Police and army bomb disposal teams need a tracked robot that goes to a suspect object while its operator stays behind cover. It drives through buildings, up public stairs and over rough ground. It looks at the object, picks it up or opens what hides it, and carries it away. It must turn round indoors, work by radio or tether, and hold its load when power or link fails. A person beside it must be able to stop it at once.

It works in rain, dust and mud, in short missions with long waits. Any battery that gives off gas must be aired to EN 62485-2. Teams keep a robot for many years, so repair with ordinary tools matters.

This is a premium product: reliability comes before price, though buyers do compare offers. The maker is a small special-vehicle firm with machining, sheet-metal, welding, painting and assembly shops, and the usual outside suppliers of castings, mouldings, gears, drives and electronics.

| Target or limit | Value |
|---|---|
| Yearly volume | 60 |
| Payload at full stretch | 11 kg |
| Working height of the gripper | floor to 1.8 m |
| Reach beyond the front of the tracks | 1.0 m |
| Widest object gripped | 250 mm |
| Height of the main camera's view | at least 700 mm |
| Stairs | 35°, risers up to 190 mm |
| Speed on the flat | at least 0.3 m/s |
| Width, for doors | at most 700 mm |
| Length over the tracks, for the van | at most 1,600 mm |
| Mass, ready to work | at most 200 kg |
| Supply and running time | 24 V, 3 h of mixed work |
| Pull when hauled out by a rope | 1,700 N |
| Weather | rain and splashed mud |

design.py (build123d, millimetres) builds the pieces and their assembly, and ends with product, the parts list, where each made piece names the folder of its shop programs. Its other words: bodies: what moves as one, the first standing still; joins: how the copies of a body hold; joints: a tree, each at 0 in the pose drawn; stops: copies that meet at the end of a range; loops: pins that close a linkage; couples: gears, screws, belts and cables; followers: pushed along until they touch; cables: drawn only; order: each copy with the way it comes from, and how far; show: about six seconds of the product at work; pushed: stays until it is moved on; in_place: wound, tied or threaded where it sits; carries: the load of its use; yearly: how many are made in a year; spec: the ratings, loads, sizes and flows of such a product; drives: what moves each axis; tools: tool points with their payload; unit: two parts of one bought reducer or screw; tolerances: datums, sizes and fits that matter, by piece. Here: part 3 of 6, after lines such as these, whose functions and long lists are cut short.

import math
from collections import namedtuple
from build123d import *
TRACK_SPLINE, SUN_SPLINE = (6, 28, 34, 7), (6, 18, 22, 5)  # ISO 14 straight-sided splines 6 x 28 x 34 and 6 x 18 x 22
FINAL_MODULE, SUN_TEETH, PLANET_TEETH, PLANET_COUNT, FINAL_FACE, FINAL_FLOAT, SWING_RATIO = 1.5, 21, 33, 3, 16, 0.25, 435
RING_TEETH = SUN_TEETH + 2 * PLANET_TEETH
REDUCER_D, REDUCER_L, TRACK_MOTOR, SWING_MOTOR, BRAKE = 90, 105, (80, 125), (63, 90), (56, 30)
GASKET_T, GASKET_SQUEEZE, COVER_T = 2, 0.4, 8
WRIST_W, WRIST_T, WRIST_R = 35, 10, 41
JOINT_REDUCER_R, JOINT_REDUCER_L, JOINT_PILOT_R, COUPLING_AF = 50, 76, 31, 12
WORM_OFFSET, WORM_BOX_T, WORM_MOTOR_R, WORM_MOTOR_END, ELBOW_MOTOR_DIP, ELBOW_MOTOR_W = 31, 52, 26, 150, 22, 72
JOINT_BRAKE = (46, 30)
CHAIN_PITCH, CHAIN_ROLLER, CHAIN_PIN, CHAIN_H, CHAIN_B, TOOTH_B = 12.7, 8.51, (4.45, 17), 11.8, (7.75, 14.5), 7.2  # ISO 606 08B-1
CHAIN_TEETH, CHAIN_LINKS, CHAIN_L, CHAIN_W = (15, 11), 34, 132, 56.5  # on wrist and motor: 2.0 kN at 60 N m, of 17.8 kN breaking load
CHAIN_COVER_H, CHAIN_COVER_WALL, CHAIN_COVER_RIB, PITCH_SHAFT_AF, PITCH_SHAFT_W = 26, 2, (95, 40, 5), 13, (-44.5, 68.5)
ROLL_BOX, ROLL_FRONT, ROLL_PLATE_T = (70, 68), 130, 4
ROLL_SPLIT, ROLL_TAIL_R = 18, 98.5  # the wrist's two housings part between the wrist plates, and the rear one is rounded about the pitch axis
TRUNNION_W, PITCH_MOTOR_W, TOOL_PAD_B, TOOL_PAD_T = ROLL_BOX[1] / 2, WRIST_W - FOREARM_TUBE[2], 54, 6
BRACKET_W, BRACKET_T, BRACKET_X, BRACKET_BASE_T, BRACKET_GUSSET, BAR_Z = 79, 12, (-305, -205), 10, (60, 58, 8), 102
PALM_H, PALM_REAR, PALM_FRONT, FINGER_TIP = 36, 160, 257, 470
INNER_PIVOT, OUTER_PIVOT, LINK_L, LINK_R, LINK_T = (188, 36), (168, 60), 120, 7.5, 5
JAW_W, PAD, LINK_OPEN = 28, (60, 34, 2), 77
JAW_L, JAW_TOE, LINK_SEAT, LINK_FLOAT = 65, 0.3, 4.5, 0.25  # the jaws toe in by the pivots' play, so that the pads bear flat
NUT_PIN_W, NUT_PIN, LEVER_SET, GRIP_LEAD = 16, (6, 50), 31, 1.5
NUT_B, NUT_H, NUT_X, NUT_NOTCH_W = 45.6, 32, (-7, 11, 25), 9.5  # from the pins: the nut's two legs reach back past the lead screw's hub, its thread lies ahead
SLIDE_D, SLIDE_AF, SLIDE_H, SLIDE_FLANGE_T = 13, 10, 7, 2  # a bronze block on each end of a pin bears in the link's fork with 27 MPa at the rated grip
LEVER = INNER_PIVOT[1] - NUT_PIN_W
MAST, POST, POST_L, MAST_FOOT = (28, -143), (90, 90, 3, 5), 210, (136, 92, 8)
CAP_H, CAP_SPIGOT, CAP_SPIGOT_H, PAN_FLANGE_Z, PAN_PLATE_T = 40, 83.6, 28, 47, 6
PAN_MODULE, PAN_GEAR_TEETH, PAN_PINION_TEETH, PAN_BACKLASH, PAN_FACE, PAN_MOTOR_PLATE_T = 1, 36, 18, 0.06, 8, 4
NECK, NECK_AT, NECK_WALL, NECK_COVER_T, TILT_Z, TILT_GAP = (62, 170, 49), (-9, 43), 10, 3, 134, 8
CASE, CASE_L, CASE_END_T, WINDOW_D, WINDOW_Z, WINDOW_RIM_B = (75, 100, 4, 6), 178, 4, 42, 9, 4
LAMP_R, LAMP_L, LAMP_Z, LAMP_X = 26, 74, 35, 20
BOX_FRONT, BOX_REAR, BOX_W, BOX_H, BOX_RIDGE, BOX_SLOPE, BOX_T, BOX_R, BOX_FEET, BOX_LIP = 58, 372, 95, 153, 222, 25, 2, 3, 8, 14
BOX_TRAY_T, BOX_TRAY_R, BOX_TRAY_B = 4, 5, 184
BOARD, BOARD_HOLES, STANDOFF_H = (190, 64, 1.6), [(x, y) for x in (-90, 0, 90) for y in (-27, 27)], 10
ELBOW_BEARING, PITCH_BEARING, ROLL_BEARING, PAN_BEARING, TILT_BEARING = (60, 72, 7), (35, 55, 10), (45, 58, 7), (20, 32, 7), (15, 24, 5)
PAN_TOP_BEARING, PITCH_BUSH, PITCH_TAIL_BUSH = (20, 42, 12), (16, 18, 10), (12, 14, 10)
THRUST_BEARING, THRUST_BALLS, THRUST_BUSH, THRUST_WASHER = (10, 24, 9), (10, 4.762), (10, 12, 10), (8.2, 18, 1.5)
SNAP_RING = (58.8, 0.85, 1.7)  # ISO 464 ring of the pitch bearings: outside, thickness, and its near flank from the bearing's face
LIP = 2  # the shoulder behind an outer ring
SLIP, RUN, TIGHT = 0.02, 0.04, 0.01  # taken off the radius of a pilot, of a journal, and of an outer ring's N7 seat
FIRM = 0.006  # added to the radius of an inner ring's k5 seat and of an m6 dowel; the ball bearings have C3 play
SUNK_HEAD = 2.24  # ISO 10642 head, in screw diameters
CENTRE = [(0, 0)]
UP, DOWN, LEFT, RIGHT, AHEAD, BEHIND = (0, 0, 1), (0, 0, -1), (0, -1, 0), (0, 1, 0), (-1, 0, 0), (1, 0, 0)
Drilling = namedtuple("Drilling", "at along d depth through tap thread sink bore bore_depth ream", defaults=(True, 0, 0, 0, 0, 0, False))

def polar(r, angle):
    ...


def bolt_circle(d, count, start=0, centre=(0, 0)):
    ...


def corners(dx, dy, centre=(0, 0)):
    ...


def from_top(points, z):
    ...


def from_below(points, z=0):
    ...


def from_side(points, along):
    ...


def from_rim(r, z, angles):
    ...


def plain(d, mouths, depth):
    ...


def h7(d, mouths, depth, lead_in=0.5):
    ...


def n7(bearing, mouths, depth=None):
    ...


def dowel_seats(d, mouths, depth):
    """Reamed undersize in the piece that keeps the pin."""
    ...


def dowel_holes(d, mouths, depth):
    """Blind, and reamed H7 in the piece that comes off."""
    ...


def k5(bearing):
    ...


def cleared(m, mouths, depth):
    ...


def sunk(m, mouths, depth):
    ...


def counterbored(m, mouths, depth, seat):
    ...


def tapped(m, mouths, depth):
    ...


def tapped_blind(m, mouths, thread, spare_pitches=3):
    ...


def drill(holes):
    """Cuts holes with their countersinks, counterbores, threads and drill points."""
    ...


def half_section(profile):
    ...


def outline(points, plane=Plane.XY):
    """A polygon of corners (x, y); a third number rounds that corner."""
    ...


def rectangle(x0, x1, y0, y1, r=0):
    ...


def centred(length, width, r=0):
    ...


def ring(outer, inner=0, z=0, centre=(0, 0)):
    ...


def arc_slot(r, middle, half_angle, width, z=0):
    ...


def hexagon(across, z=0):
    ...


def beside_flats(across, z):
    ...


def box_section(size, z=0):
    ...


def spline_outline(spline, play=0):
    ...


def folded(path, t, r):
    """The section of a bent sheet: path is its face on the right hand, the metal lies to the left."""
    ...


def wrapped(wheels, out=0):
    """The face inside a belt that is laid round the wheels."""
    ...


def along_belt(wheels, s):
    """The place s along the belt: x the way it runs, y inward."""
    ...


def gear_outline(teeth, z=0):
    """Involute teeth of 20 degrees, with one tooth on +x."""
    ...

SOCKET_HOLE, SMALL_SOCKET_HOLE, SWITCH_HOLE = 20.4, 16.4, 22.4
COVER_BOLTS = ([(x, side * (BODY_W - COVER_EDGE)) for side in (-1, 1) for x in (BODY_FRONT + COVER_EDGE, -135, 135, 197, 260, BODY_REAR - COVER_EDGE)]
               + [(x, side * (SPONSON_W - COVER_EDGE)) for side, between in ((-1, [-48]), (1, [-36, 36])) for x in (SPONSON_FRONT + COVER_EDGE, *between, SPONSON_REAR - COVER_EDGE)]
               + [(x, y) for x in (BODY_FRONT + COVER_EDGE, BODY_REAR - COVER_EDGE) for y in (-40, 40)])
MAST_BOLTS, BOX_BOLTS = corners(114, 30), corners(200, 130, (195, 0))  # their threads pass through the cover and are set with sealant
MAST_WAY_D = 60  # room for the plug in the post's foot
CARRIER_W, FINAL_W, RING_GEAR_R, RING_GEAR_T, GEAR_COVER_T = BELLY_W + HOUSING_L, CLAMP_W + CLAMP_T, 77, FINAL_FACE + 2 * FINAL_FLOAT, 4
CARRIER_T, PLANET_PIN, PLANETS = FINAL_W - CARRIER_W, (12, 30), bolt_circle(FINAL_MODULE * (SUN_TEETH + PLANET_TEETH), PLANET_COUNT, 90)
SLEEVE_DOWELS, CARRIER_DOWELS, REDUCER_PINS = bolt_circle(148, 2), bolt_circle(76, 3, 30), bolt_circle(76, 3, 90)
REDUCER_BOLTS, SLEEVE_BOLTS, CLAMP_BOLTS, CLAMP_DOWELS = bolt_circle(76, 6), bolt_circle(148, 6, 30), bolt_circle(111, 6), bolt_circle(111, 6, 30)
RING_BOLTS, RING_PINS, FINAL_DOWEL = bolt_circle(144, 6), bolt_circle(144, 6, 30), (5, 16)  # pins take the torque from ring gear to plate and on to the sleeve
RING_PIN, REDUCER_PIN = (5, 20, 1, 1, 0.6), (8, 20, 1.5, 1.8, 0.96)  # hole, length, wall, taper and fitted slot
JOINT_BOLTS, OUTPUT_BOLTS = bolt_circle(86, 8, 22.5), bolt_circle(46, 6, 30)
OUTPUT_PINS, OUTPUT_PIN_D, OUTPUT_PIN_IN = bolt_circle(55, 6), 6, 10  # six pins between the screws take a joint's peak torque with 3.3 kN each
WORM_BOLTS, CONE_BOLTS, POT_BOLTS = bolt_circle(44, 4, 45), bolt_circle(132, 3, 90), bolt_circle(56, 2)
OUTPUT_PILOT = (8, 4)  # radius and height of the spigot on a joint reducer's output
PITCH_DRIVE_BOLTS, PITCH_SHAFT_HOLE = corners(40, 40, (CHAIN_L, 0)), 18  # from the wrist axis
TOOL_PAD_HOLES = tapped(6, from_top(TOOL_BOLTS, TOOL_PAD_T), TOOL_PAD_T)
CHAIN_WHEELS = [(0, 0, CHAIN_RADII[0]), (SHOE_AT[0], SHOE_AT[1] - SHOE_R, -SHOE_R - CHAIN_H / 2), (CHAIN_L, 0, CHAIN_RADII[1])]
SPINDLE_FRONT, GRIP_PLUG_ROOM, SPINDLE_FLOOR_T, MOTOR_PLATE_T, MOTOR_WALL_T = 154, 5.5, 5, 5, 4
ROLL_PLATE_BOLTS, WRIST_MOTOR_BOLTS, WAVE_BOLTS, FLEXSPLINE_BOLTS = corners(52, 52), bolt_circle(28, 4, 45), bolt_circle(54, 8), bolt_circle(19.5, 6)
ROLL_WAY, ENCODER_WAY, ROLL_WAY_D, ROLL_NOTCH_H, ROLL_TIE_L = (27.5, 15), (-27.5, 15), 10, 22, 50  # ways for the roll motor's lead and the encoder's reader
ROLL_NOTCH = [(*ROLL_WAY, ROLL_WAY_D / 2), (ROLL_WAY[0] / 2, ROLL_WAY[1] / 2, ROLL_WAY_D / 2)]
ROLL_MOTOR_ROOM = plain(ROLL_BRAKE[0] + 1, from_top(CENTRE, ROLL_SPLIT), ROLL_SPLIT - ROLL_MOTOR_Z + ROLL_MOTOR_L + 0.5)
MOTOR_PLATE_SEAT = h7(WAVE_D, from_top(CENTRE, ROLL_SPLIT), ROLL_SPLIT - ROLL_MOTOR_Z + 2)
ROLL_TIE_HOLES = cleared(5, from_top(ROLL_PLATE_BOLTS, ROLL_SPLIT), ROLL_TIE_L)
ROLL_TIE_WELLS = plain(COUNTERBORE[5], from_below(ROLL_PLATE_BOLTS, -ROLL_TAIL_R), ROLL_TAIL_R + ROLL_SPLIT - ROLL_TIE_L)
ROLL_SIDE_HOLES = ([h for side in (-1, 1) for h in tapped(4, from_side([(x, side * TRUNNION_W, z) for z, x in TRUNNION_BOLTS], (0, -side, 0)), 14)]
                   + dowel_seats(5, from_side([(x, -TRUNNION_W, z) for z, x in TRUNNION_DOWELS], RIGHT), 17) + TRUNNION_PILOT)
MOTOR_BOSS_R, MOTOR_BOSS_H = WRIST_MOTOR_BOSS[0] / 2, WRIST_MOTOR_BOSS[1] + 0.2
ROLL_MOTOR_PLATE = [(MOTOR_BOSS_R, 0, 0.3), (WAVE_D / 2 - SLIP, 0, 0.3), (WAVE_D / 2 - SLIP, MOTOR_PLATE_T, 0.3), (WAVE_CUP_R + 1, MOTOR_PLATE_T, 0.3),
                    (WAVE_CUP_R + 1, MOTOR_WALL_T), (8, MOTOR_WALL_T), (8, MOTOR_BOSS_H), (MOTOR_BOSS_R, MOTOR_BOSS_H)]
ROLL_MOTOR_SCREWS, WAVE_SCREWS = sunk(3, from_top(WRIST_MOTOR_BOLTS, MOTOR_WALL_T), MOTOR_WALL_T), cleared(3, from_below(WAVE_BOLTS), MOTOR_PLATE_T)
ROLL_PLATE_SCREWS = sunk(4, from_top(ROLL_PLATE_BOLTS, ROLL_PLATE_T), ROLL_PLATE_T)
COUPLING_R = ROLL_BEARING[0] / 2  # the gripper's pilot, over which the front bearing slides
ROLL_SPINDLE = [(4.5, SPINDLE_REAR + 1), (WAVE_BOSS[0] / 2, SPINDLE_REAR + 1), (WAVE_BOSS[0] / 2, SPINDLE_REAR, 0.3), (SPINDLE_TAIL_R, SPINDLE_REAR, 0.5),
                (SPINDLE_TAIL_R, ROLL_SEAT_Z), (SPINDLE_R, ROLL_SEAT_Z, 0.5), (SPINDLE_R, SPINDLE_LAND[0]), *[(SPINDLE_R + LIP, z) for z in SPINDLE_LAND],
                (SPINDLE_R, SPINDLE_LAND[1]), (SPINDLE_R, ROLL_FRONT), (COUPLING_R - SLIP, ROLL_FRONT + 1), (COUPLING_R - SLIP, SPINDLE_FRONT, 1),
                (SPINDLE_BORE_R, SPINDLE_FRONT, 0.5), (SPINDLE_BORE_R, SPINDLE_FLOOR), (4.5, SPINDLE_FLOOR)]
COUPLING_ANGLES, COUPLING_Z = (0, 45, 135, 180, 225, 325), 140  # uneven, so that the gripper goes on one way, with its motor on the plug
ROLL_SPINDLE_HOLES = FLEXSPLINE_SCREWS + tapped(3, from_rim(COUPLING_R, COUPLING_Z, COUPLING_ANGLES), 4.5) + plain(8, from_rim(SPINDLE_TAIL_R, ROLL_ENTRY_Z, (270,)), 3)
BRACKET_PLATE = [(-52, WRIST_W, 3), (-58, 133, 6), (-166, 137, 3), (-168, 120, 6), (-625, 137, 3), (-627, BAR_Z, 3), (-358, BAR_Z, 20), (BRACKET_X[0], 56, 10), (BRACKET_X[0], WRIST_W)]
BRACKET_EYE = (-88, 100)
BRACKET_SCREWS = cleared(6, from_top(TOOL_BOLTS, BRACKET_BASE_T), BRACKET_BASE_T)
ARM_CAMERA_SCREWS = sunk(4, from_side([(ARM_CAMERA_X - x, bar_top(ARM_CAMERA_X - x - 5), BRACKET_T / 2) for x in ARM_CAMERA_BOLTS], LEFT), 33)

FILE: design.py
def make_roll_motor_housing():
    with BuildPart() as housing:
        extrude(outline(centred(*ROLL_BOX), Plane.XY.offset(ROLL_SPLIT)), -2 * ROLL_TAIL_R)
        Cylinder(ROLL_TAIL_R, 2 * ROLL_BOX[1], rotation=(90, 0, 0), mode=Mode.INTERSECT)
        drill(ROLL_MOTOR_ROOM + ROLL_TIE_WELLS)
        extrude(Pos(0, 0, ROLL_SPLIT) * wrapped(ROLL_NOTCH), -ROLL_NOTCH_H, mode=Mode.SUBTRACT)
        drill(MOTOR_PLATE_SEAT + ROLL_TIE_HOLES + ROLL_SIDE_HOLES)
    return housing.part


def make_roll_motor_plate():
    with BuildPart() as plate:
        revolve(half_section(ROLL_MOTOR_PLATE), Axis.Z)
        drill(ROLL_MOTOR_SCREWS + WAVE_SCREWS)
    return plate.part


def make_roll_retainer():
    with BuildPart() as plate:
        extrude(outline(centred(*ROLL_BOX, 2)), ROLL_PLATE_T)
        extrude(ring(ROLL_BEARING[1] / 2 - LIP), ROLL_PLATE_T, mode=Mode.SUBTRACT)
        drill(ROLL_PLATE_SCREWS)
    return plate.part


def make_roll_spindle():
    with BuildPart() as spindle:
        revolve(half_section(ROLL_SPINDLE), Axis.Z)
        drill(ROLL_SPINDLE_HOLES)
    return spindle.part


def make_tool_pad():
    with BuildPart() as pad:
        extrude(outline(rectangle(*BRACKET_X, -TOOL_PAD_B / 2, TOOL_PAD_B / 2, 4)), TOOL_PAD_T)
        drill(TOOL_PAD_HOLES)
    return pad.part


def make_bracket_base():
    with BuildPart() as base:
        extrude(outline([(BRACKET_X[0], -WRIST_W, 4), (BRACKET_X[1], -WRIST_W, 4), (BRACKET_X[1], BRACKET_W), (BRACKET_X[0], BRACKET_W)]), BRACKET_BASE_T)
        drill(BRACKET_SCREWS)
    return base.part


def make_bracket_plate():
    with BuildPart() as plate:
        extrude(outline(BRACKET_PLATE), BRACKET_T)
        extrude(ring(6, centre=BRACKET_EYE), BRACKET_T, mode=Mode.SUBTRACT)
        drill(ARM_CAMERA_SCREWS)
    return plate.part


def make_bracket_gusset():
    run, rise, t = BRACKET_GUSSET
    with BuildPart() as gusset:
        extrude(outline([(6, 0), (run, 0), (run, 3), (3, rise), (0, rise), (0, 6)]), t)
    return gusset.part


# ================================================================ Gripper
CUFF_R, CUFF_REAR = 35, 135
GRIPPER_NECK = [(COUPLING_R, CUFF_REAR, 0.5), (CUFF_R, CUFF_REAR, 0.3), (CUFF_R, PALM_REAR, 2), (5, PALM_REAR), (5, SPINDLE_FRONT + MOTOR_BOSS_H),
                (MOTOR_BOSS_R, SPINDLE_FRONT + MOTOR_BOSS_H), (MOTOR_BOSS_R, SPINDLE_FRONT, 0.3), (COUPLING_R, SPINDLE_FRONT)]
PALM_BOLTS = corners(16, 56)
GRIP_DRIVE_SCREWS = sunk(3, from_top(WRIST_MOTOR_BOLTS, PALM_REAR), PALM_REAR - SPINDLE_FRONT)
PALM_SCREWS = counterbored(5, from_below(PALM_BOLTS, CUFF_REAR), PALM_REAR - CUFF_REAR, 9)
COUPLING_SCREWS = sunk(3, from_rim(CUFF_R, COUPLING_Z, COUPLING_ANGLES), 14)
# Gripping pushes the lead screw forward, through its collar into a ball bearing in the palm; opening pushes its hub back on a washer. The motor gives torque only:
# 2.5 N m for 2900 N, with the thread greased.
SCREW_HUB_R, SCREW_HUB, SCREW_BORE_L, SCREW_RELIEF, SCREW_END, SCREW_TAIL = 9, (PALM_REAR + THRUST_WASHER[2] + 0.1, 178.5), 13.2, (3.9, 2.5), 235, (3, 8)
SCREW_THREAD = (SCREW_HUB[1] + SCREW_RELIEF[1], SCREW_END)
LEAD_SCREW = [(0, SCREW_HUB[0] + SCREW_BORE_L), (4, SCREW_HUB[0] + SCREW_BORE_L), (4, SCREW_HUB[0], 0.5), (SCREW_HUB_R, SCREW_HUB[0], 0.3), (SCREW_HUB_R, SCREW_HUB[1], 3),
              (5, SCREW_HUB[1]), (5, SCREW_END, 0.8), (SCREW_TAIL[0] + TIGHT, SCREW_END), (SCREW_TAIL[0] + TIGHT, SCREW_END + SCREW_TAIL[1], 0.5), (0, SCREW_END + SCREW_TAIL[1])]
GRIP_SET_SCREW = tapped(5, from_rim(SCREW_HUB_R, SCREW_HUB[0] + SCREW_BORE_L / 2, (0,)), 6)
THRUST_X = SCREW_END + 3
WINDOW_END, WINDOW_W = THRUST_X + THRUST_BEARING[2], NUT_B / 2 + 0.2
THRUST_COLLAR = [(SCREW_TAIL[0], SCREW_END, 0.3), (10, SCREW_END, 0.5), (10, THRUST_X), (THRUST_BEARING[0] / 2 - SLIP, THRUST_X),
                 (THRUST_BEARING[0] / 2 - SLIP, PALM_FRONT, 0.5), (SCREW_TAIL[0], PALM_FRONT)]
PALM_HALF = [(PALM_REAR, 69, 7), (178, 69, 7), (200, 40, 20), (PALM_FRONT, 30, 8)]
PALM_OUTLINE, PALM_WINDOW = PALM_HALF + [(x, -y, r) for x, y, r in PALM_HALF[::-1]], rectangle(PALM_REAR - 6, WINDOW_END, -WINDOW_W, WINDOW_W, 5)  # guides the nut
PALM_PIVOTS = [(x, side * y) for side in (1, -1) for x, y in (INNER_PIVOT, OUTER_PIVOT)]
PALM_END_HOLES = (tapped_blind(5, from_side([(PALM_REAR, y, z) for z, y in PALM_BOLTS], BEHIND), 11)
                  + h7(THRUST_BUSH[1], from_side([(PALM_FRONT, 0, 0)], AHEAD), PALM_FRONT - WINDOW_END))
NUT_OUTLINE, NUT_NOTCH = rectangle(NUT_X[0], NUT_X[2], -NUT_B / 2, NUT_B / 2, 5), rectangle(NUT_X[0] - 6, NUT_X[1], -NUT_NOTCH_W, NUT_NOTCH_W, 5)
NUT_PINS = dowel_seats(NUT_PIN[0], from_top([(0, -NUT_PIN_W), (0, NUT_PIN_W)], NUT_H / 2), NUT_H)
NUT_THREAD = tapped(10, from_side([(NUT_X[2], 0, 0)], AHEAD), NUT_X[2] - NUT_X[1])
SLIDE_BORE_R = NUT_PIN[0] / 2 + 0.025
SLIDE_BLOCK = [(SLIDE_BORE_R, 0, 0.3), (SLIDE_D / 2, 0, 0.3), (SLIDE_D / 2, SLIDE_H, 0.3), (SLIDE_BORE_R, SLIDE_H)]  # its flange lies between nut and link
LINK_HOLES = h7(8, from_top([(0, 0), (LINK_L, 0)], LINK_T), LINK_T)
LEVER_TURN = Rot(0, 0, -90 - LEVER_SET)
LEVER_LOBES, LEVER_FORK = [(0, 0, 11), (14, -2.5, 10), (30, -7, 1.5), (30, 7, 1.5), (14, 2.5, 10)], rectangle(12.5, 40, -SLIDE_AF / 2 - RUN, SLIDE_AF / 2 + RUN, 3.5)
FINGER_PIVOTS = [(x + LINK_L, y) for x, y in (INNER_PIVOT, OUTER_PIVOT)]
FINGER = [(302, 28.5, 6), (318, 28.5, 6), (334, 45, 10), (372, 45, 20), (FINGER_TIP - JAW_L, JAW_W + PAD[2], 10), (FINGER_TIP, JAW_W + PAD[2] - JAW_TOE),
          (FINGER_TIP, 39, 3), (410, 40, 20), (375, 56, 20), (335, 56, 10), (324, 68, 4), (280, 68, 7), (278, 55, 7)]
PALM_SEATS, FINGER_SEATS = (plain(8, from_top(pivots, PALM_H / 2) + from_below(pivots, -PALM_H / 2), LINK_SEAT) for pivots in (PALM_PIVOTS, FINGER_PIVOTS))  # ISO 7379 shoulders
PALM_HOLES, FINGER_HOLES = (tapped(6, from_top(pivots, PALM_H / 2 - LINK_SEAT), PALM_H - 2 * LINK_SEAT) for pivots in (PALM_PIVOTS, FINGER_PIVOTS))


def nut_place(link_angle):
    return INNER_PIVOT[0] + LEVER * math.tan(math.radians(link_angle - LEVER_SET))


def block_place(link_angle):
    return LEVER / math.cos(math.radians(link_angle - LEVER_SET))


def make_gripper_neck():
    with BuildPart() as neck:
        revolve(half_section(GRIPPER_NECK), Axis.Z)
        drill(GRIP_DRIVE_SCREWS + PALM_SCREWS + COUPLING_SCREWS)
    return neck.part


def make_palm():
    with BuildPart() as palm:
        extrude(outline(PALM_OUTLINE), PALM_H / 2, both=True)
        extrude(outline(PALM_WINDOW), PALM_H / 2, both=True, mode=Mode.SUBTRACT)
        drill(PALM_SEATS)
        drill(PALM_HOLES + PALM_END_HOLES)
    return palm.part


def make_grip_lead_screw():
    root, width = SCREW_RELIEF
    with BuildPart() as screw:
        revolve(half_section(LEAD_SCREW), Axis.Z)
        extrude(ring(SCREW_HUB_R, root, SCREW_HUB[1]), width, mode=Mode.SUBTRACT)
        drill(GRIP_SET_SCREW)
    return screw.part


def make_thrust_collar():
    with BuildPart() as collar:
        revolve(half_section(THRUST_COLLAR), Axis.Z)
    return collar.part


def make_slide_block():
    with BuildPart() as block:
        revolve(half_section(SLIDE_BLOCK), Axis.Z)
        extrude(beside_flats(SLIDE_AF, SLIDE_FLANGE_T), SLIDE_H, mode=Mode.SUBTRACT)
    return block.part


def make_grip_nut():
    with BuildPart() as nut:
        extrude(outline(NUT_OUTLINE), NUT_H / 2, both=True)
        extrude(outline(NUT_NOTCH), NUT_H / 2, both=True, mode=Mode.SUBTRACT)
        drill(NUT_PINS + NUT_THREAD)
    return nut.part


def make_outer_link():
    with BuildPart() as link:
        with BuildSketch():
            SlotCenterPoint((LINK_L / 2, 0), (LINK_L, 0), 2 * LINK_R)
        extrude(amount=LINK_T)
        drill(LINK_HOLES)
    return link.part


def inner_link_blank():
    lever = LEVER_TURN * wrapped(LEVER_LOBES)
    with BuildSketch() as blank:
        SlotCenterPoint((LINK_L / 2, 0), (LINK_L, 0), 2 * LINK_R)
        add(lever)
    return blank.sketch


def make_inner_link():
    with BuildPart() as link:
        extrude(inner_link_blank(), LINK_T)
        extrude(LEVER_TURN * outline(LEVER_FORK), LINK_T, mode=Mode.SUBTRACT)
        drill(LINK_HOLES)
    return link.part


def make_finger():
    with BuildPart() as finger:
        extrude(outline(FINGER), PALM_H / 2, both=True)
        drill(FINGER_SEATS)
        drill(FINGER_HOLES)
    return finger.part


def make_finger_pad():
    with BuildPart() as pad:
        extrude(outline(centred(*PAD[:2], 2)), PAD[2])
    return pad.part


# ================================================================ Mast, camera head and deck box
PAN_PINION_AT = polar(PAN_MODULE * (PAN_GEAR_TEETH + PAN_PINION_TEETH) / 2, 45)
GEAR_ROOM, GEAR_ROOM_H = [(0, 0, 21), (*PAN_PINION_AT, 13)], 18
PAN_MOTOR_BOLTS, PAN_MOTOR_PLATE_BOLTS, PAN_BOLTS = bolt_circle(28, 4), corners(72, 72), bolt_circle(54, 4, 45)
POST_SCREW_DROP, PAN_SET_Z = 8, 12
MAST_SCREWS = cleared(6, from_top(MAST_BOLTS, MAST_FOOT[2]), MAST_FOOT[2])
POST_SCREWS = cleared(5, from_rim(POST[0] / 2, POST_L - POST_SCREW_DROP, (0, 90, 180)), POST[2])
POST_DRAIN = plain(5, from_rim(POST[0] / 2, 8, (90,)), POST[2])
PAN_BEARING_Z, PAN_TOP_BEARING_Z = GEAR_ROOM_H + LIP, CAP_H - PAN_TOP_BEARING[2]
PAN_TOP_SEAT, PAN_SEAT = n7(PAN_TOP_BEARING, from_top(CENTRE, CAP_H)), n7(PAN_BEARING, from_top(CENTRE, PAN_TOP_BEARING_Z), PAN_TOP_BEARING_Z - PAN_BEARING_Z)
PAN_SPACER, PAN_SPACER_T = (11.75, 10.15), PAN_TOP_BEARING_Z - PAN_BEARING_Z - PAN_BEARING[2]  # between the inner rings: it keeps the press's force off the balls
PAN_LIP = plain(PAN_BEARING[1] - 2 * LIP, from_top(CENTRE, CAP_H), CAP_H - GEAR_ROOM_H)
CAP_END_HOLES = tapped_blind(4, from_below(PAN_MOTOR_PLATE_BOLTS), 10)
CAP_SIDE_HOLES = (tapped_blind(5, from_rim(CAP_SPIGOT / 2, CAP_SPIGOT_H - POST_SCREW_DROP, (0, 90, 180)), 11)
                  + plain(8, from_rim(CAP_SPIGOT / 2, PAN_SET_Z, (270,)), 22))  # the last lets a key reach the gear's set screw
PAN_MOTOR_SCREWS = sunk(3, from_top([(PAN_PINION_AT[0] + x, PAN_PINION_AT[1] + y) for x, y in PAN_MOTOR_BOLTS], PAN_MOTOR_PLATE_T), PAN_MOTOR_PLATE_T)
PAN_MOTOR_PILOT = h7(16, from_top([PAN_PINION_AT], PAN_MOTOR_PLATE_T), PAN_MOTOR_PLATE_T, 0)
PAN_MOTOR_PLATE_SCREWS = cleared(4, from_below(PAN_MOTOR_PLATE_BOLTS), PAN_MOTOR_PLATE_T)
PAN_WAY_R, HEAD_LEAD_D, HEAD_LEAD_X = 5, 4, 2.8  # the head's two leads run up the pan axis

# A pin in the spindle runs round a groove in the cap and pushes the lug of a ring to either end of its pocket, which stops the head after a full turn
PAN_STOP_R, PAN_STOP_PIN, PAN_PIN_OUT, PAN_GROOVE, PAN_GROOVE_H = 28, (4, 8), 1.6, (30.5, 23), 2
STOP_RING, STOP_RING_T, STOP_RING_TRAVEL, STOP_LUG_R, STOP_LUG_B, STOP_LUG_D, STOP_POCKET = (25.7, 23.2), 2.5, 9, 32, 4, 6, (8.7, 6.4)
TILT_STOP_PIN, TILT_PIN_OUT, TILT_GROOVE_B, TILT_STOP_R, TILT_GROOVE_ANGLE, TILT_GROOVE_H = (4, 10), 3, 5, 17, 88.4, 4
PAN_SPINDLE = [(PAN_WAY_R, 1, 0.5), (10 - SLIP, 1, 1), (10 - SLIP, PAN_BEARING_Z), (k5(PAN_BEARING), PAN_BEARING_Z + 1), (k5(PAN_BEARING), CAP_H), (12.5, CAP_H), (12.5, 41),
               (33, 41, 0.5), (33, PAN_FLANGE_Z, 0.5), (PAN_WAY_R, PAN_FLANGE_Z, 2)]
PAN_SPINDLE_HOLES = tapped(5, from_top(PAN_BOLTS, PAN_FLANGE_Z), 6) + dowel_seats(PAN_STOP_PIN[0], from_top([(PAN_STOP_R, 0)], PAN_FLANGE_Z), 6)
PAN_GEAR = [(10, 0, 0.5), (19, 0), (19, PAN_FACE), (16, PAN_FACE), (16, 16, 0.5), (11.5, 16), (11.5, 19), (10, 19)]
PAN_PINION = [(4, 0, 0.3), (10, 0), (10, PAN_FACE), (7.5, PAN_FACE), (7.5, 15, 0.5), (4, 15)]
PAN_GEAR_HOLE, PAN_PINION_HOLE = tapped(4, from_rim(16, PAN_SET_Z - 1, (270,)), 7), tapped(3, from_rim(7.5, PAN_SET_Z - 1, (0,)), 4)
NECK_BOLTS = corners(44, 26, (0, 24))  # across and from the camera's side
PAN_PLATE_LOBES = [(0, 0, 36), (NECK_AT[0] + NECK[0] / 2 - 3, NECK_AT[1] + NECK[2], 3), (NECK_AT[0] - NECK[0] / 2 + 3, NECK_AT[1] + NECK[2], 3), (NECK_AT[0] - NECK[0] / 2 + 3, NECK_AT[1], 3)]
PAN_SCREWS = cleared(5, from_top(PAN_BOLTS, PAN_PLATE_T), PAN_PLATE_T)
NECK_SCREWS = sunk(5, from_below([(NECK_AT[0] + x, NECK_AT[1] + y) for x, y in NECK_BOLTS]), PAN_PLATE_T)
NECK_OUTLINE = rectangle(-NECK[0] / 2, NECK[0] / 2, -TILT_Z, NECK[1] - TILT_Z, 3)
NECK_ROOM = rectangle(-23, 23, 18 - TILT_Z, 27, 7)
NECK_COVER_BOLTS, TILT_MOTOR_BOLTS = [(x, y) for x in (-27, 27) for y in (-110, -45, 20)], corners(30, 48, (0, -11))
NECK_WAY = (9, -108)  # cable way in the camera's side
TILT_MOTOR_SCREWS = sunk(4, from_top(TILT_MOTOR_BOLTS, 0), NECK_WALL)
TILT_SEAT = h7(TILT_BEARING[1] + SLIP, from_top(CENTRE, 0), TILT_BEARING[2])  # the bearing is pressed onto the hub, and its standing outer ring slides in
TILT_LIP = plain(TILT_BEARING[1] - 2 * LIP, from_top(CENTRE, 0), NECK_WALL)
NECK_GROMMET, CASE_GROMMET, GROMMET_WALL = (10, 4), (20, 15), CASE[2]  # hole and bore
NECK_WAY_HOLE = Drilling((*NECK_WAY, 0), DOWN, NECK_GROMMET[0], NECK_WALL, bore=16, bore_depth=NECK_WALL - GROMMET_WALL)
NECK_HOLES = TILT_MOTOR_SCREWS + [NECK_WAY_HOLE] + tapped_blind(3, from_below(NECK_COVER_BOLTS, -NECK[2]), 8)
NECK_FOOT_HOLES = tapped_blind(5, from_side([(x, -TILT_Z, -y) for x, y in NECK_BOLTS], RIGHT), 12)
NECK_COVER_SCREWS = cleared(3, from_below(NECK_COVER_BOLTS), NECK_COVER_T)
TILT_HUB = [(4, -5, 0.3), (k5(TILT_BEARING), -5, 0.5), (k5(TILT_BEARING), 0), (8.5, 0), (8.5, 1), (21, 1, 0.5), (21, TILT_GAP, 0.5), (4, TILT_GAP)]
TILT_BOLTS, TILT_PIN_HOLE = bolt_circle(29, 4, 45), dowel_seats(TILT_STOP_PIN[0], from_below([(0, -TILT_STOP_R)], 1), TILT_GAP - 1)
TILT_HUB_SCREWS, TILT_HUB_HOLE = sunk(4, from_below(TILT_BOLTS, 1), TILT_GAP - 1), tapped(4, from_rim(21, 4.5, (90,)), 18)
CAMERA_BOLTS, LAMP_BOLTS, CASE_WAY_X, PLUG_L = [(-40, 0), (-10, 0)], [(LAMP_X, -30), (LAMP_X, 30)], 46, 14
CAMERA_SCREWS = cleared(5, from_below(CAMERA_BOLTS, -CASE[1] / 2), CASE[2])
CASE_BACK_X, CASE_BACK_Y = CASE_L / 2 + GASKET_T - GASKET_SQUEEZE, (-18, 18)
CASE_BACK_SCREWS = cleared(4, [((CASE_BACK_X - PLUG_L / 2, y, side * CASE[1] / 2), (0, 0, -side)) for side in (-1, 1) for y in CASE_BACK_Y], CASE[2])
CASE_HOLES = (CAMERA_SCREWS + CASE_BACK_SCREWS + tapped(4, from_top(LAMP_BOLTS, CASE[1] / 2) + from_side([(x, CASE[0] / 2, z) for x, z in TILT_BOLTS], LEFT), CASE[2])
              + plain(8, from_top([(LAMP_X, 0)], CASE[1] / 2), CASE[2]) + plain(CASE_GROMMET[0], from_side([(CASE_WAY_X, CASE[0] / 2, 2 * WINDOW_Z)], LEFT), CASE[2]))
CASE_PLUG = tuple(side - 2 * CASE[2] - 0.4 for side in CASE[:2])
CASE_BACK_HOLES = tapped(4, [((x, side * CASE_PLUG[1] / 2, -PLUG_L / 2), (0, -side, 0)) for side in (-1, 1) for x in CASE_BACK_Y], 8)
BOX_EAVE = BOX_H - (BOX_REAR - BOX_RIDGE) * math.tan(math.radians(BOX_SLOPE))
HOOD_PATH = [(BOX_REAR, 0), (BOX_REAR, BOX_EAVE), (BOX_RIDGE, BOX_H), (BOX_FRONT - BOX_T, BOX_H), (BOX_FRONT - BOX_T, BOX_H - BOX_LIP)]
BOX_TRAY_PATH = [(BOX_FRONT + BOX_T, 26), (BOX_FRONT + BOX_T, 0), (BOX_REAR - BOX_T, 0), (BOX_REAR - BOX_T, 26)]
BOX_SOCKET, HOOD_SCREW_Z, HOOD_SCREW_Y = (288, 68), 18, (-70, 70)
STOP_AT, SPEAKER_AT, MICROPHONE_AT = (-55, 52), (20, 53), (70, 53)  # in the box's rear face
SLOPE_WAY = (-math.sin(math.radians(BOX_SLOPE)), 0, -math.cos(math.radians(BOX_SLOPE)))
TOGGLES = plain(6.4, from_side([(BOX_RIDGE + polar(s, -BOX_SLOPE)[0], -72, BOX_H + polar(s, -BOX_SLOPE)[1]) for s in (32, 62, 92)], SLOPE_WAY), BOX_T)
HOOD_SCREWS = [h for x, way in ((BOX_FRONT, BEHIND), (BOX_REAR, AHEAD)) for h in cleared(4, from_side([(x, y, HOOD_SCREW_Z) for y in HOOD_SCREW_Y], way), BOX_T)]
ANTENNA_HOLE = plain(SMALL_SOCKET_HOLE, from_top([(190, 30)], BOX_H), BOX_T)
HOOD_HOLES = (TOGGLES + HOOD_SCREWS[2:] + ANTENNA_HOLE + plain(SWITCH_HOLE, from_side([(BOX_REAR, *STOP_AT)], AHEAD), BOX_T)
              + plain(5, from_side([(BOX_REAR, *p) for p in [MICROPHONE_AT, SPEAKER_AT, *bolt_circle(18, 6, 0, SPEAKER_AT), *bolt_circle(34, 10, 0, SPEAKER_AT)]], AHEAD), BOX_T))
LINK_UNIT_AT, LINK_UNIT_BOLTS = (190, 0), corners(150, 70)
BOX_SCREWS = cleared(6, from_top(BOX_BOLTS, BOX_TRAY_T), BOX_TRAY_T)
BOX_KEY_HOLES = plain(14, from_top(COVER_BOLTS[-2:], BOX_TRAY_T), BOX_TRAY_T)  # they drain the box and pass a key to two cover screws
BOX_TRAY_TAPS = tapped(4, from_top([(LINK_UNIT_AT[0] + x, y) for x, y in LINK_UNIT_BOLTS], BOX_TRAY_T)
                       + [((h.at[0] + BOX_T * h.along[0], *h.at[1:]), h.along) for h in HOOD_SCREWS], BOX_TRAY_T)


def make_mast_foot():
    with BuildPart() as foot:
        extrude(outline(centred(*MAST_FOOT[:2], 5)), MAST_FOOT[2])
        extrude(ring(MAST_WAY_D / 2), MAST_FOOT[2], mode=Mode.SUBTRACT)
        drill(MAST_SCREWS)
    return foot.part


def make_mast_post():
    with BuildPart() as post:
        extrude(box_section(POST), POST_L)
        drill(POST_SCREWS + POST_DRAIN)
    return post.part


def make_post_cap():
    with BuildPart() as cap:
        extrude(outline(centred(CAP_SPIGOT, CAP_SPIGOT, 3)), CAP_SPIGOT_H)
        extrude(outline(centred(*POST[:2], POST[3]), Plane.XY.offset(CAP_SPIGOT_H)), CAP_H - CAP_SPIGOT_H)
        extrude(wrapped(GEAR_ROOM), GEAR_ROOM_H, mode=Mode.SUBTRACT)
        extrude(ring(*PAN_GROOVE, CAP_H), -PAN_GROOVE_H, mode=Mode.SUBTRACT)
        extrude(arc_slot(STOP_LUG_R, 180, *STOP_POCKET, CAP_H), -PAN_GROOVE_H, mode=Mode.SUBTRACT)
        drill(PAN_LIP)
        drill(PAN_TOP_SEAT)
        drill(PAN_SEAT + CAP_END_HOLES + CAP_SIDE_HOLES)
    return cap.part


def make_pan_stop_ring():
    with BuildPart() as stop:
        extrude(ring(*STOP_RING), STOP_RING_T)
        extrude(outline(rectangle(-STOP_LUG_R, -sum(STOP_RING) / 2, -STOP_LUG_B / 2, STOP_LUG_B / 2)), STOP_RING_T)
        extrude(ring(STOP_LUG_D / 2, centre=(-STOP_LUG_R, 0)), STOP_RING_T)
    return stop.part


def make_pan_spacer():
    with BuildPart() as spacer:
        extrude(ring(*PAN_SPACER), PAN_SPACER_T)
    return spacer.part


def make_pan_motor_plate():
    with BuildPart() as plate:
        extrude(outline(centred(CAP_SPIGOT - 0.6, CAP_SPIGOT - 0.6, 4)), PAN_MOTOR_PLATE_T)
        extrude(ring(2 * PAN_WAY_R), PAN_MOTOR_PLATE_T, mode=Mode.SUBTRACT)
        drill(PAN_MOTOR_PILOT + PAN_MOTOR_SCREWS + PAN_MOTOR_PLATE_SCREWS)
    return plate.part


def make_pan_spindle():
    with BuildPart() as spindle:
        revolve(half_section(PAN_SPINDLE), Axis.Z)
        drill(PAN_SPINDLE_HOLES)
    return spindle.part


def spur_gear(blank, teeth, holes):
    with BuildPart() as gear:
        revolve(half_section(blank), Axis.Z)
        extrude(gear_outline(teeth), blank[-1][1], mode=Mode.INTERSECT)
        drill(holes)
    return gear.part


def make_pan_gear():
    return spur_gear(PAN_GEAR, PAN_GEAR_TEETH, PAN_GEAR_HOLE)


def make_pan_pinion():
    return spur_gear(PAN_PINION, PAN_PINION_TEETH, PAN_PINION_HOLE)


def make_pan_plate():
    with BuildPart() as plate:
        extrude(wrapped(PAN_PLATE_LOBES), PAN_PLATE_T)
        extrude(ring(2 * PAN_WAY_R), PAN_PLATE_T, mode=Mode.SUBTRACT)
        drill(PAN_SCREWS + NECK_SCREWS)
    return plate.part


def make_spindle_bung():
    """Slit to each hole, so that it goes over the leads."""
    with BuildPart() as bung:
        with BuildSketch():
            Circle(2 * PAN_WAY_R - SLIP)
            with PolarLocations(HEAD_LEAD_X, 2):
                Circle(HEAD_LEAD_D / 2, mode=Mode.SUBTRACT)
                Rectangle(2 * PAN_WAY_R, 0.3, align=(Align.MIN, Align.CENTER), mode=Mode.SUBTRACT)
        extrude(amount=PAN_PLATE_T)
    return bung.part


def make_tilt_housing():
    with BuildPart() as neck:
        extrude(outline(NECK_OUTLINE), -NECK[2])
        extrude(outline(NECK_ROOM, Plane.XY.offset(-NECK_WALL)), -NECK[2], mode=Mode.SUBTRACT)
        extrude(arc_slot(TILT_STOP_R, 270, TILT_GROOVE_ANGLE, TILT_GROOVE_B), -TILT_GROOVE_H, mode=Mode.SUBTRACT)
        drill(TILT_LIP)
        drill(TILT_SEAT + NECK_HOLES + NECK_FOOT_HOLES)
    return neck.part


def make_tilt_cover():
    with BuildPart() as cover:
        extrude(outline(NECK_OUTLINE), NECK_COVER_T)
        drill(NECK_COVER_SCREWS)
    return cover.part


def make_tilt_hub():
    with BuildPart() as hub:
        revolve(half_section(TILT_HUB), Axis.Z)
        drill(TILT_HUB_SCREWS + TILT_HUB_HOLE + TILT_PIN_HOLE)
    return hub.part


def make_camera_case():
    with BuildPart() as case:
        extrude(Plane.YZ * box_section(CASE), CASE_L / 2, both=True)
        drill(CASE_HOLES)
    return case.part


def make_camera_front():
    with BuildPart() as front:
        extrude(outline(centred(*CASE[:2], CASE[3])), CASE_END_T)
        extrude(ring(WINDOW_D / 2, centre=(0, WINDOW_Z)), CASE_END_T, mode=Mode.SUBTRACT)
    return front.part


def make_window_rim():
    with BuildPart() as rim:
        extrude(ring(WINDOW_D / 2 - SLIP, WINDOW_D / 2 - WINDOW_RIM_B), CASE_END_T)
    return rim.part


def make_camera_back():
    with BuildPart() as back:
        extrude(outline(centred(*CASE[:2], CASE[3])), CASE_END_T)
        extrude(outline(centred(*CASE_PLUG, 3)), -PLUG_L)
        extrude(outline(centred(CASE_PLUG[0] - 8, CASE_PLUG[1] - 16, 8)), -PLUG_L, mode=Mode.SUBTRACT)
        drill(CASE_BACK_HOLES)
    return back.part


def make_camera_gasket():
    with BuildPart() as gasket:
        extrude(box_section(CASE), GASKET_T)
    return gasket.part


def make_deck_box_tray():
    with BuildPart() as tray:
        extrude(outline(folded(BOX_TRAY_PATH, BOX_TRAY_T, BOX_TRAY_R), Plane.XZ), BOX_TRAY_B / 2, both=True)
        drill(BOX_SCREWS + BOX_KEY_HOLES + BOX_TRAY_TAPS)
    return tray.part


def make_deck_box_hood():
    with BuildPart() as hood:
        extrude(outline(folded(HOOD_PATH, BOX_T, BOX_R), Plane.XZ), BOX_W - BOX_T, both=True)
        drill(HOOD_HOLES)
    return hood.part


def make_deck_box_front():
    with BuildPart() as front:
        extrude(outline(rectangle(BOX_T - BOX_W, BOX_W - BOX_T, 0, BOX_H - BOX_T - BOX_R)), BOX_T)
        drill(cleared(4, from_below([(y, HOOD_SCREW_Z) for y in HOOD_SCREW_Y]), BOX_T))
    return front.part


def make_deck_box_right_side():
    with BuildPart() as side:
        extrude(outline(folded(HOOD_PATH, BOX_T, BOX_R)[:len(HOOD_PATH)] + [(BOX_FRONT, BOX_H - BOX_LIP), (BOX_FRONT, 0)]), BOX_T)
    return side.part


def make_deck_box_left_side():
    with BuildPart() as side:
        add(make_deck_box_right_side())
        extrude(ring(SOCKET_HOLE / 2, centre=BOX_SOCKET), BOX_T, mode=Mode.SUBTRACT)
    return side.part


def make_command_board():
    with BuildPart() as board:
        extrude(outline(centred(*BOARD[:2])), BOARD[2])
        drill(plain(3.2, from_below(BOARD_HOLES), BOARD[2]))
    return board.part


# ================================================================ Bought parts
def make_cap_screw(d, length):
    """ISO 4762."""
    head, key = {3: (5.5, 2.5), 4: (7, 3), 5: (8.5, 4), 6: (10, 5), 8: (13, 6), 10: (16, 8)}[d]
    with BuildPart() as screw:
        revolve(half_section([(0, -length), (d / 2, -length, d / 10), (d / 2, 0), (head / 2, 0), (head / 2, d, d / 10), (0, d)]), Axis.Z)
        extrude(hexagon(key, d), -0.55 * d, mode=Mode.SUBTRACT)
    return screw.part


def make_low_head_screw():
    """DIN 7984 M8 x 25."""
    with BuildPart() as screw:
        revolve(half_section([(0, -25), (4, -25, 0.8), (4, 0), (6.5, 0), (6.5, 5, 0.8), (0, 5)]), Axis.Z)
        extrude(hexagon(5, 5), -3.8, mode=Mode.SUBTRACT)
    return screw.part


def make_sunk_screw(d, length):
    """ISO 10642."""
    head = SUNK_HEAD * d
    with BuildPart() as screw:
        revolve(half_section([(0, -length), (d / 2, -length, d / 10), (d / 2, (d - head) / 2), (head / 2, 0), (0, 0)]), Axis.Z)
        extrude(hexagon({3: 2, 4: 2.5, 5: 3, 6: 4, 8: 5, 10: 6}[d]), -0.4 * d, mode=Mode.SUBTRACT)
    return screw.part


def make_button_screw(d, length):
    """ISO 7380."""
    head, high, key = {3: (5.7, 1.65, 2), 4: (7.6, 2.2, 2.5), 5: (9.5, 2.75, 3), 6: (10.5, 3.3, 4)}[d]
    with BuildPart() as screw:
        with BuildSketch(Plane.XZ):
            with BuildLine():
                Polyline((0.65 * key, high), (0, high), (0, -length), (0.4 * d, -length), (d / 2, d / 10 - length), (d / 2, 0), (head / 2, 0), (head / 2, 0.15 * high))
                RadiusArc((0.65 * key, high), (head / 2, 0.15 * high), 0.6 * head)
            make_face()
        revolve(axis=Axis.Z)
        extrude(hexagon(key, high), -0.6 * high, mode=Mode.SUBTRACT)
    return screw.part


def make_set_screw(d, length):
    """ISO 4026."""
    with BuildPart() as screw:
        revolve(half_section([(0, -length), (d / 2, -length, 0.12 * d), (d / 2, 0), (0, 0)]), Axis.Z)
        extrude(hexagon(d / 2), -d / 2, mode=Mode.SUBTRACT)
    return screw.part


def make_skid_bolt():
    """DIN 6921 M8 x 60."""
    with BuildPart() as bolt:
        revolve(half_section([(0, -60), (4, -60, 0.8), (4, 0), (9, 0), (9, 1.2), (6, 2.6), (0, 2.6)]), Axis.Z)
        extrude(hexagon(13), 8)
    return bolt.part


def make_panel_nut(d, across, high):
    with BuildPart() as nut:
        extrude(hexagon(across), high)
        extrude(ring(d / 2), high, mode=Mode.SUBTRACT)
    return nut.part


def make_shoulder_screw():
    """ISO 7379, shoulder 8 x 10."""
    with BuildPart() as screw:
        revolve(half_section([(0, -11), (3, -11, 0.6), (3, 0), (3.98, 0), (3.98, 10), (6.5, 10), (6.5, 15.5, 0.6), (0, 15.5)]), Axis.Z)
        extrude(hexagon(4, 15.5), -3.3, mode=Mode.SUBTRACT)
    return screw.part


def make_screw_plug():
    """DIN 908 M12 x 1.5."""
    with BuildPart() as plug:
        revolve(half_section([(0, -12), (6, -12, 0.9), (6, 0), (8.5, 0), (8.5, 3, 0.5), (0, 3)]), Axis.Z)
        extrude(hexagon(6, 3), -7, mode=Mode.SUBTRACT)
    return plug.part


def clip_eye(d):
    """The middle of a P-clip's loop, from its screw."""
    return -d / 2 - 8, 0, d / 2 + 2.3


def make_p_clip(d):
    x, _, z = clip_eye(d)
    with BuildPart() as clip:
        with BuildSketch(Plane.XZ):
            with Locations((x, 0)):
                Rectangle(6 - x, 1.6, align=Align.MIN)
            with Locations((x, z)):
                Circle(z)
                Circle(d / 2, mode=Mode.SUBTRACT)
        extrude(amount=6, both=True)
        drill(plain(5.3, from_below(CENTRE), 1.6))
    return clip.part


def make_round(profile):
    with BuildPart() as part:
        revolve(half_section(profile), Axis.Z)
    return part.part


def make_dowel(d, length):
    """ISO 8734, m6."""
    return make_round([(0, 0), (d / 2 + FIRM, 0, 0.6), (d / 2 + FIRM, length, 0.6), (0, length)])


def make_spring_pin(d, length, wall, taper, slot):
    """ISO 8752, as it sits in its hole: from z = 0 down, with the slot towards -y."""
    with BuildPart() as pin:
        with Locations((0, 0, -length / 2)):
            Cylinder(d / 2, length)
            chamfer(pin.edges().filter_by(GeomType.CIRCLE), taper, 0.5 * wall)
            Cylinder(d / 2 - wall, length, mode=Mode.SUBTRACT)
        with Locations((0, -d / 2, -length / 2)):
            Box(slot, d, length, mode=Mode.SUBTRACT)
    return pin.part


def make_bush(bore, outside, length, flange=0, flange_t=0):
    foot = [(flange / 2, -flange_t), (flange / 2, 0)] if flange else []
    return make_round([(bore / 2, -flange_t), *foot, (outside / 2, 0), (outside / 2, length - flange_t, 0.4), (bore / 2, length - flange_t)])


def raceway(size):
    bore, outside, _ = size
    return (bore + (0.45 if bore > 30 else 0.32) * (outside - bore)) / 2


def make_inner_ring(size):
    return make_round([(size[0] / 2, 0, 0.3), (raceway(size), 0), (raceway(size), size[2]), (size[0] / 2, size[2], 0.3)])


def make_outer_ring(size):
    return make_round([(raceway(size) + 0.05, 0), (size[1] / 2, 0, 0.3), (size[1] / 2, size[2], 0.3), (raceway(size) + 0.05, size[2])])


def make_ringed_outer_ring(size):
    d, t, flank = SNAP_RING
    race = make_outer_ring(size)
    with BuildPart() as outer:
        add(race)
        extrude(ring(d / 2, size[1] / 2 - 1, flank), t)
    return outer.part


def thrust_washer(bore, outside):
    ball, high = THRUST_BALLS[1], THRUST_BEARING[2]
    with BuildPart() as washer:
        extrude(ring(outside / 2, bore / 2), (high - 0.55 * ball) / 2)
        fillet(washer.edges().group_by(Axis.Z)[0], 0.3)
        with Locations((0, 0, high / 2 + 0.02 * (ball - 1))):
            Torus(sum(THRUST_BEARING[:2]) / 4, 0.52 * ball, mode=Mode.SUBTRACT)
    return washer.part


def make_housing_washer():
    return thrust_washer(THRUST_BEARING[0] + 1, THRUST_BEARING[1])


def make_shaft_washer():
    return thrust_washer(THRUST_BEARING[0], THRUST_BEARING[1] - 0.2)


def make_caged_balls():
    (count, ball), r = THRUST_BALLS, sum(THRUST_BEARING[:2]) / 4
    with BuildPart() as balls:
        extrude(ring(r + 0.58 * ball, r - 0.58 * ball), 0.175 * ball, both=True)
        with PolarLocations(r, count):
            Sphere(ball / 2)
    return balls.part


def make_o_ring(bore, cord):
    with BuildPart() as seal:
        Torus((bore + cord) / 2, cord / 2)
    return seal.part


def make_shaft_seal():
    """DIN 3760 AS 35 x 52 x 7, with the oversize of its rubber jacket."""
    return make_round([(17.5, 1.5), (20, 1), (20.5, 5), (24.5, 5), (24.5, 0), (26.1, 0, 0.5), (26.1, 7), (17.5, 7), (18.5, 4.5)])


REDUCER_TAPS = tapped(6, from_top(REDUCER_BOLTS, 0), 14)


def make_chassis_reducer():
    r = REDUCER_D / 2
    with BuildPart() as case:
        revolve(half_section([(17.55, 4), (30 - SLIP, 4, 0.5), (30 - SLIP, 0), (r, 0, 1), (r, -REDUCER_L, 1), (7, -REDUCER_L), (7, 8 - REDUCER_L), (r - 7, 8 - REDUCER_L),
                              (r - 7, -22), (17.55, -22)]), Axis.Z)
        drill(REDUCER_TAPS + plain(REDUCER_PIN[0], from_top(REDUCER_PINS, 0), 10))
    return case.part


def make_chassis_output(spline, shoulder):
    r = REDUCER_D / 2 - 7.5
    with BuildPart() as carrier:
        revolve(half_section([(0, -70), (6.5, -70), (6.5, 8.5 - REDUCER_L), (r, 8.5 - REDUCER_L), (r, -22.1), (17.5, -22.1), (17.5, shoulder, 0.4), (0, shoulder)]), Axis.Z)
        extrude(outline(spline_outline(spline, RUN)), 44)
    return carrier.part


def pitch_cylinder(teeth):
    """A gear of the bought planetary set, with smooth flanks."""
    r = FINAL_MODULE * teeth / 2 - 0.05
    return half_section([(0, 0), (r, 0, 0.5), (r, FINAL_FACE, 0.5), (0, FINAL_FACE)])


def make_sun_gear():
    with BuildPart() as sun:
        revolve(pitch_cylinder(SUN_TEETH), Axis.Z)
        extrude(outline(spline_outline(SUN_SPLINE)), FINAL_FACE, mode=Mode.SUBTRACT)
    return sun.part


def make_planet_gear():
    with BuildPart() as planet:
        revolve(pitch_cylinder(PLANET_TEETH), Axis.Z)
        extrude(ring(PLANET_PIN[0] / 2 + 0.025), FINAL_FACE, mode=Mode.SUBTRACT)
    return planet.part


def make_ring_gear():
    with BuildPart() as gear:
        extrude(ring(RING_GEAR_R, FINAL_MODULE * RING_TEETH / 2 + 0.05), RING_GEAR_T)
        drill(cleared(4, from_below(RING_BOLTS), RING_GEAR_T) + plain(RING_PIN[0], from_below(RING_PINS), RING_GEAR_T))
    return gear.part


def make_motor_stator(size):
    d, length = size
    return make_round([(6.05, 0), (d / 2, 0), (d / 2, -length, 2), (6.05, -length), (6.05, 10 - length), (d / 3, 10 - length), (d / 3, -10), (6.05, -10)])


def make_motor_rotor(size):
    d, length = size
    return make_round([(0, 34), (6, 34), (6, -10.2), (d / 3 - 0.5, -10.2, 3), (d / 3 - 0.5, 30 - length, 3), (d / 6, 30 - length), (d / 6, 10.2 - length), (6, 10.2 - length),
                       (6, -20 - length), (0, -20 - length)])


def make_brake():
    d, length = BRAKE
    with BuildPart() as brake:
        revolve(half_section([(6.05, 0), (d / 2, 0), (d / 2, 8 - length, 1), (18, 8 - length), (18, -length, 1), (0, -length), (0, -21), (6.05, -21)]), Axis.Z)
        extrude(outline(rectangle(d / 2 - 2, d / 2 + 10, -9, 9, 1), Plane.XY.offset(-3)), -16)  # keyed plug of motor, brake and encoder
    return brake.part


JOINT_SCREWS = counterbored(6, from_top(JOINT_BOLTS, 70), 70, 6.5)
JOINT_OUTPUT_TAPS = tapped(8, from_top(OUTPUT_BOLTS, JOINT_REDUCER_L), 18)
WORM_TAPS = tapped(6, from_below(WORM_BOLTS), 13)


def make_joint_reducer():
    with BuildPart() as case:
        revolve(half_section([(10.05, -2.8), (JOINT_PILOT_R - SLIP, -2.8, 0.5), (JOINT_PILOT_R - SLIP, 0), (JOINT_REDUCER_R, 0, 1), (JOINT_REDUCER_R, 70), (33.05, 70), (33.05, 58),
                              (35.5, 58), (35.5, 8), (10.05, 8)]), Axis.Z)
        drill(JOINT_SCREWS)
    return case.part


def make_joint_output():
    r, high = OUTPUT_PILOT
    with BuildPart() as carrier:
        revolve(half_section([(0, 30.2), (12.5, 30.2), (12.5, 8.2), (35, 8.2), (35, 57.9), (33, 57.9), (33, JOINT_REDUCER_L, 0.5), (r - SLIP, JOINT_REDUCER_L),
                              (r - SLIP, JOINT_REDUCER_L + high, 0.5), (0, JOINT_REDUCER_L + high)]), Axis.Z)
        drill(JOINT_OUTPUT_TAPS + dowel_holes(OUTPUT_PIN_D, from_top(OUTPUT_PINS, JOINT_REDUCER_L), OUTPUT_PIN_IN + 0.5))
    return carrier.part


def make_joint_sun():
    with BuildPart() as sun:
        revolve(half_section([(0, -2), (10, -2), (10, 8.1), (12, 8.1), (12, 30), (0, 30)]), Axis.Z)
        extrude(hexagon(COUPLING_AF + 0.1, 20), -22, mode=Mode.SUBTRACT)
    return sun.part


WORM_AXIS, WORM_CAN_END = Pos(0, WORM_OFFSET, WORM_BOX_T / 2) * Rot(0, 90, 0), WORM_MOTOR_END - JOINT_BRAKE[1]


def keyed_socket(x, z):
    """The mouth of a motor's socket."""
    return outline([(x - 4, -5), (x + 4, -5), (x + 4, 5), (x - 2, 5), (x - 4, 3)], Plane.XY.offset(z))


def make_worm_case():
    can = make_round([(0, 40), (WORM_MOTOR_R - 0.5, 40), (WORM_MOTOR_R - 0.5, WORM_CAN_END, 2), (0, WORM_CAN_END)])
    room = make_round([(0, -22), (6.55, -22), (6.55, 52), (17, 52), (17, 112), (4.05, 112), (4.05, WORM_CAN_END), (0, WORM_CAN_END)])
    with BuildPart() as case:
        extrude(outline([(-30, -30, 22), (34, -30, 22), (34, 8), (45, 8), (45, 46, 2), (-30, 46, 8)]), WORM_BOX_T - 3)
        extrude(ring(22), WORM_BOX_T)
        extrude(ring(15, 6, WORM_BOX_T), -2, mode=Mode.SUBTRACT)  # bearing cap
        for head in bolt_circle(52, 4, 45):
            extrude(ring(3, centre=head), WORM_BOX_T - 0.5)
        add(WORM_AXIS * can)
        add(WORM_AXIS * room, mode=Mode.SUBTRACT)
        extrude(ring(13 - SLIP), -3)
        extrude(ring(10.05, z=-3), 47, mode=Mode.SUBTRACT)
        extrude(ring(26, z=17.9), 16.2, mode=Mode.SUBTRACT)
        drill(WORM_TAPS)
    return case.part


def make_worm_wheel():
    with BuildPart() as wheel:
        revolve(half_section([(0, -2), (10, -2), (10, 18), (24, 18), (24, 34), (10, 34), (10, 43), (0, 43)]), Axis.Z)
        extrude(hexagon(COUPLING_AF + 0.1, 29.4), -32, mode=Mode.SUBTRACT)
    return wheel.part


def make_worm_rotor():
    return make_round([(0, -21.8), (6.5, -21.8), (6.5, 54), (16.5, 54, 2), (16.5, 102, 2), (8, 102), (8, 111.8), (4, 111.8), (4, 139), (0, 139)])


def make_joint_brake():
    d, length = JOINT_BRAKE
    with BuildPart() as brake:
        revolve(half_section([(4.05, 0), (d / 2, 0), (d / 2, length, 3), (0, length), (0, 20), (4.05, 20)]), Axis.Z)
        extrude(keyed_socket(0, length), -5, mode=Mode.SUBTRACT)
    return brake.part


POT_SCREWS = cleared(4, from_top(POT_BOLTS, 3), 3)


def make_potentiometer():
    with BuildPart() as case:
        extrude(wrapped([(POT_BOLTS[1][0], 0, 6), (0, -1, 18), (POT_BOLTS[0][0], 0, 6), (0, 1, 18)]), 3)
        extrude(ring(17), 20)
        extrude(ring(3.05), 10, mode=Mode.SUBTRACT)
        drill(POT_SCREWS)
    return case.part


PITCH_DRIVE_TAPS, PITCH_DRIVE_L = tapped(6, from_top(PITCH_DRIVE_BOLTS, 0), 13), 190


def make_pitch_drive():
    can = make_round([(0, 20), (26, 20), (26, 105, 1), (24, 105), (24, 170, 1), (21, 170), (21, PITCH_DRIVE_L, 2), (0, PITCH_DRIVE_L)])
    axis = Pos(CHAIN_L, 0, -28) * Rot(0, 90, 0)
    with BuildPart() as case:
        extrude(outline(rectangle(CHAIN_L - 28, CHAIN_L + 28, -28, 28, 3)), -56)
        add(axis * can)
        extrude(axis * keyed_socket(0, PITCH_DRIVE_L), -5, mode=Mode.SUBTRACT)
        extrude(ring(10.05, centre=(CHAIN_L, 0)), -56, mode=Mode.SUBTRACT)
        drill(PITCH_DRIVE_TAPS)
    return case.part


def make_pitch_drive_output():
    with BuildPart() as hub:
        extrude(ring(10, 6.2, -0.2), -55.6)
        extrude(hexagon(PITCH_SHAFT_AF + 0.1), -28.5, mode=Mode.SUBTRACT)
    return hub.part


def make_chain_sprocket(teeth, pitch_r, first_gap):
    with BuildPart() as sprocket:
        with BuildSketch():
            Circle(pitch_r + 3.2)
            with PolarLocations(pitch_r, teeth, first_gap):
                Circle(CHAIN_ROLLER / 2 + 0.05, mode=Mode.SUBTRACT)
                Polygon((-1.7, -3.9), (4, -6.9), (4, 6.9), (-1.7, 3.9), align=None, mode=Mode.SUBTRACT)
        extrude(amount=TOOTH_B / 2, both=True)
        extrude(ring(pitch_r - 8), 7.3, both=True)
        extrude(hexagon(PITCH_SHAFT_AF - 2 * TIGHT), 8, both=True, mode=Mode.SUBTRACT)
    return sprocket.part


def chain_pins():
    """Where the pins stand, each one pitch from the last."""
    s, pins = CHAIN_L / 2, []
    for _ in range(CHAIN_LINKS):
        pins.append(along_belt(CHAIN_WHEELS, s).position)
        for _ in range(3):
            s += CHAIN_PITCH - (along_belt(CHAIN_WHEELS, s).position - pins[-1]).length
    return pins

def in_mesh(x, way):
    """The angle of that gap of the sprocket at x whose pin lies furthest that way."""
    pin = max(chain_pins(), key=lambda p: way * p.X)
    return math.degrees(math.atan2(pin.Y, pin.X - x))
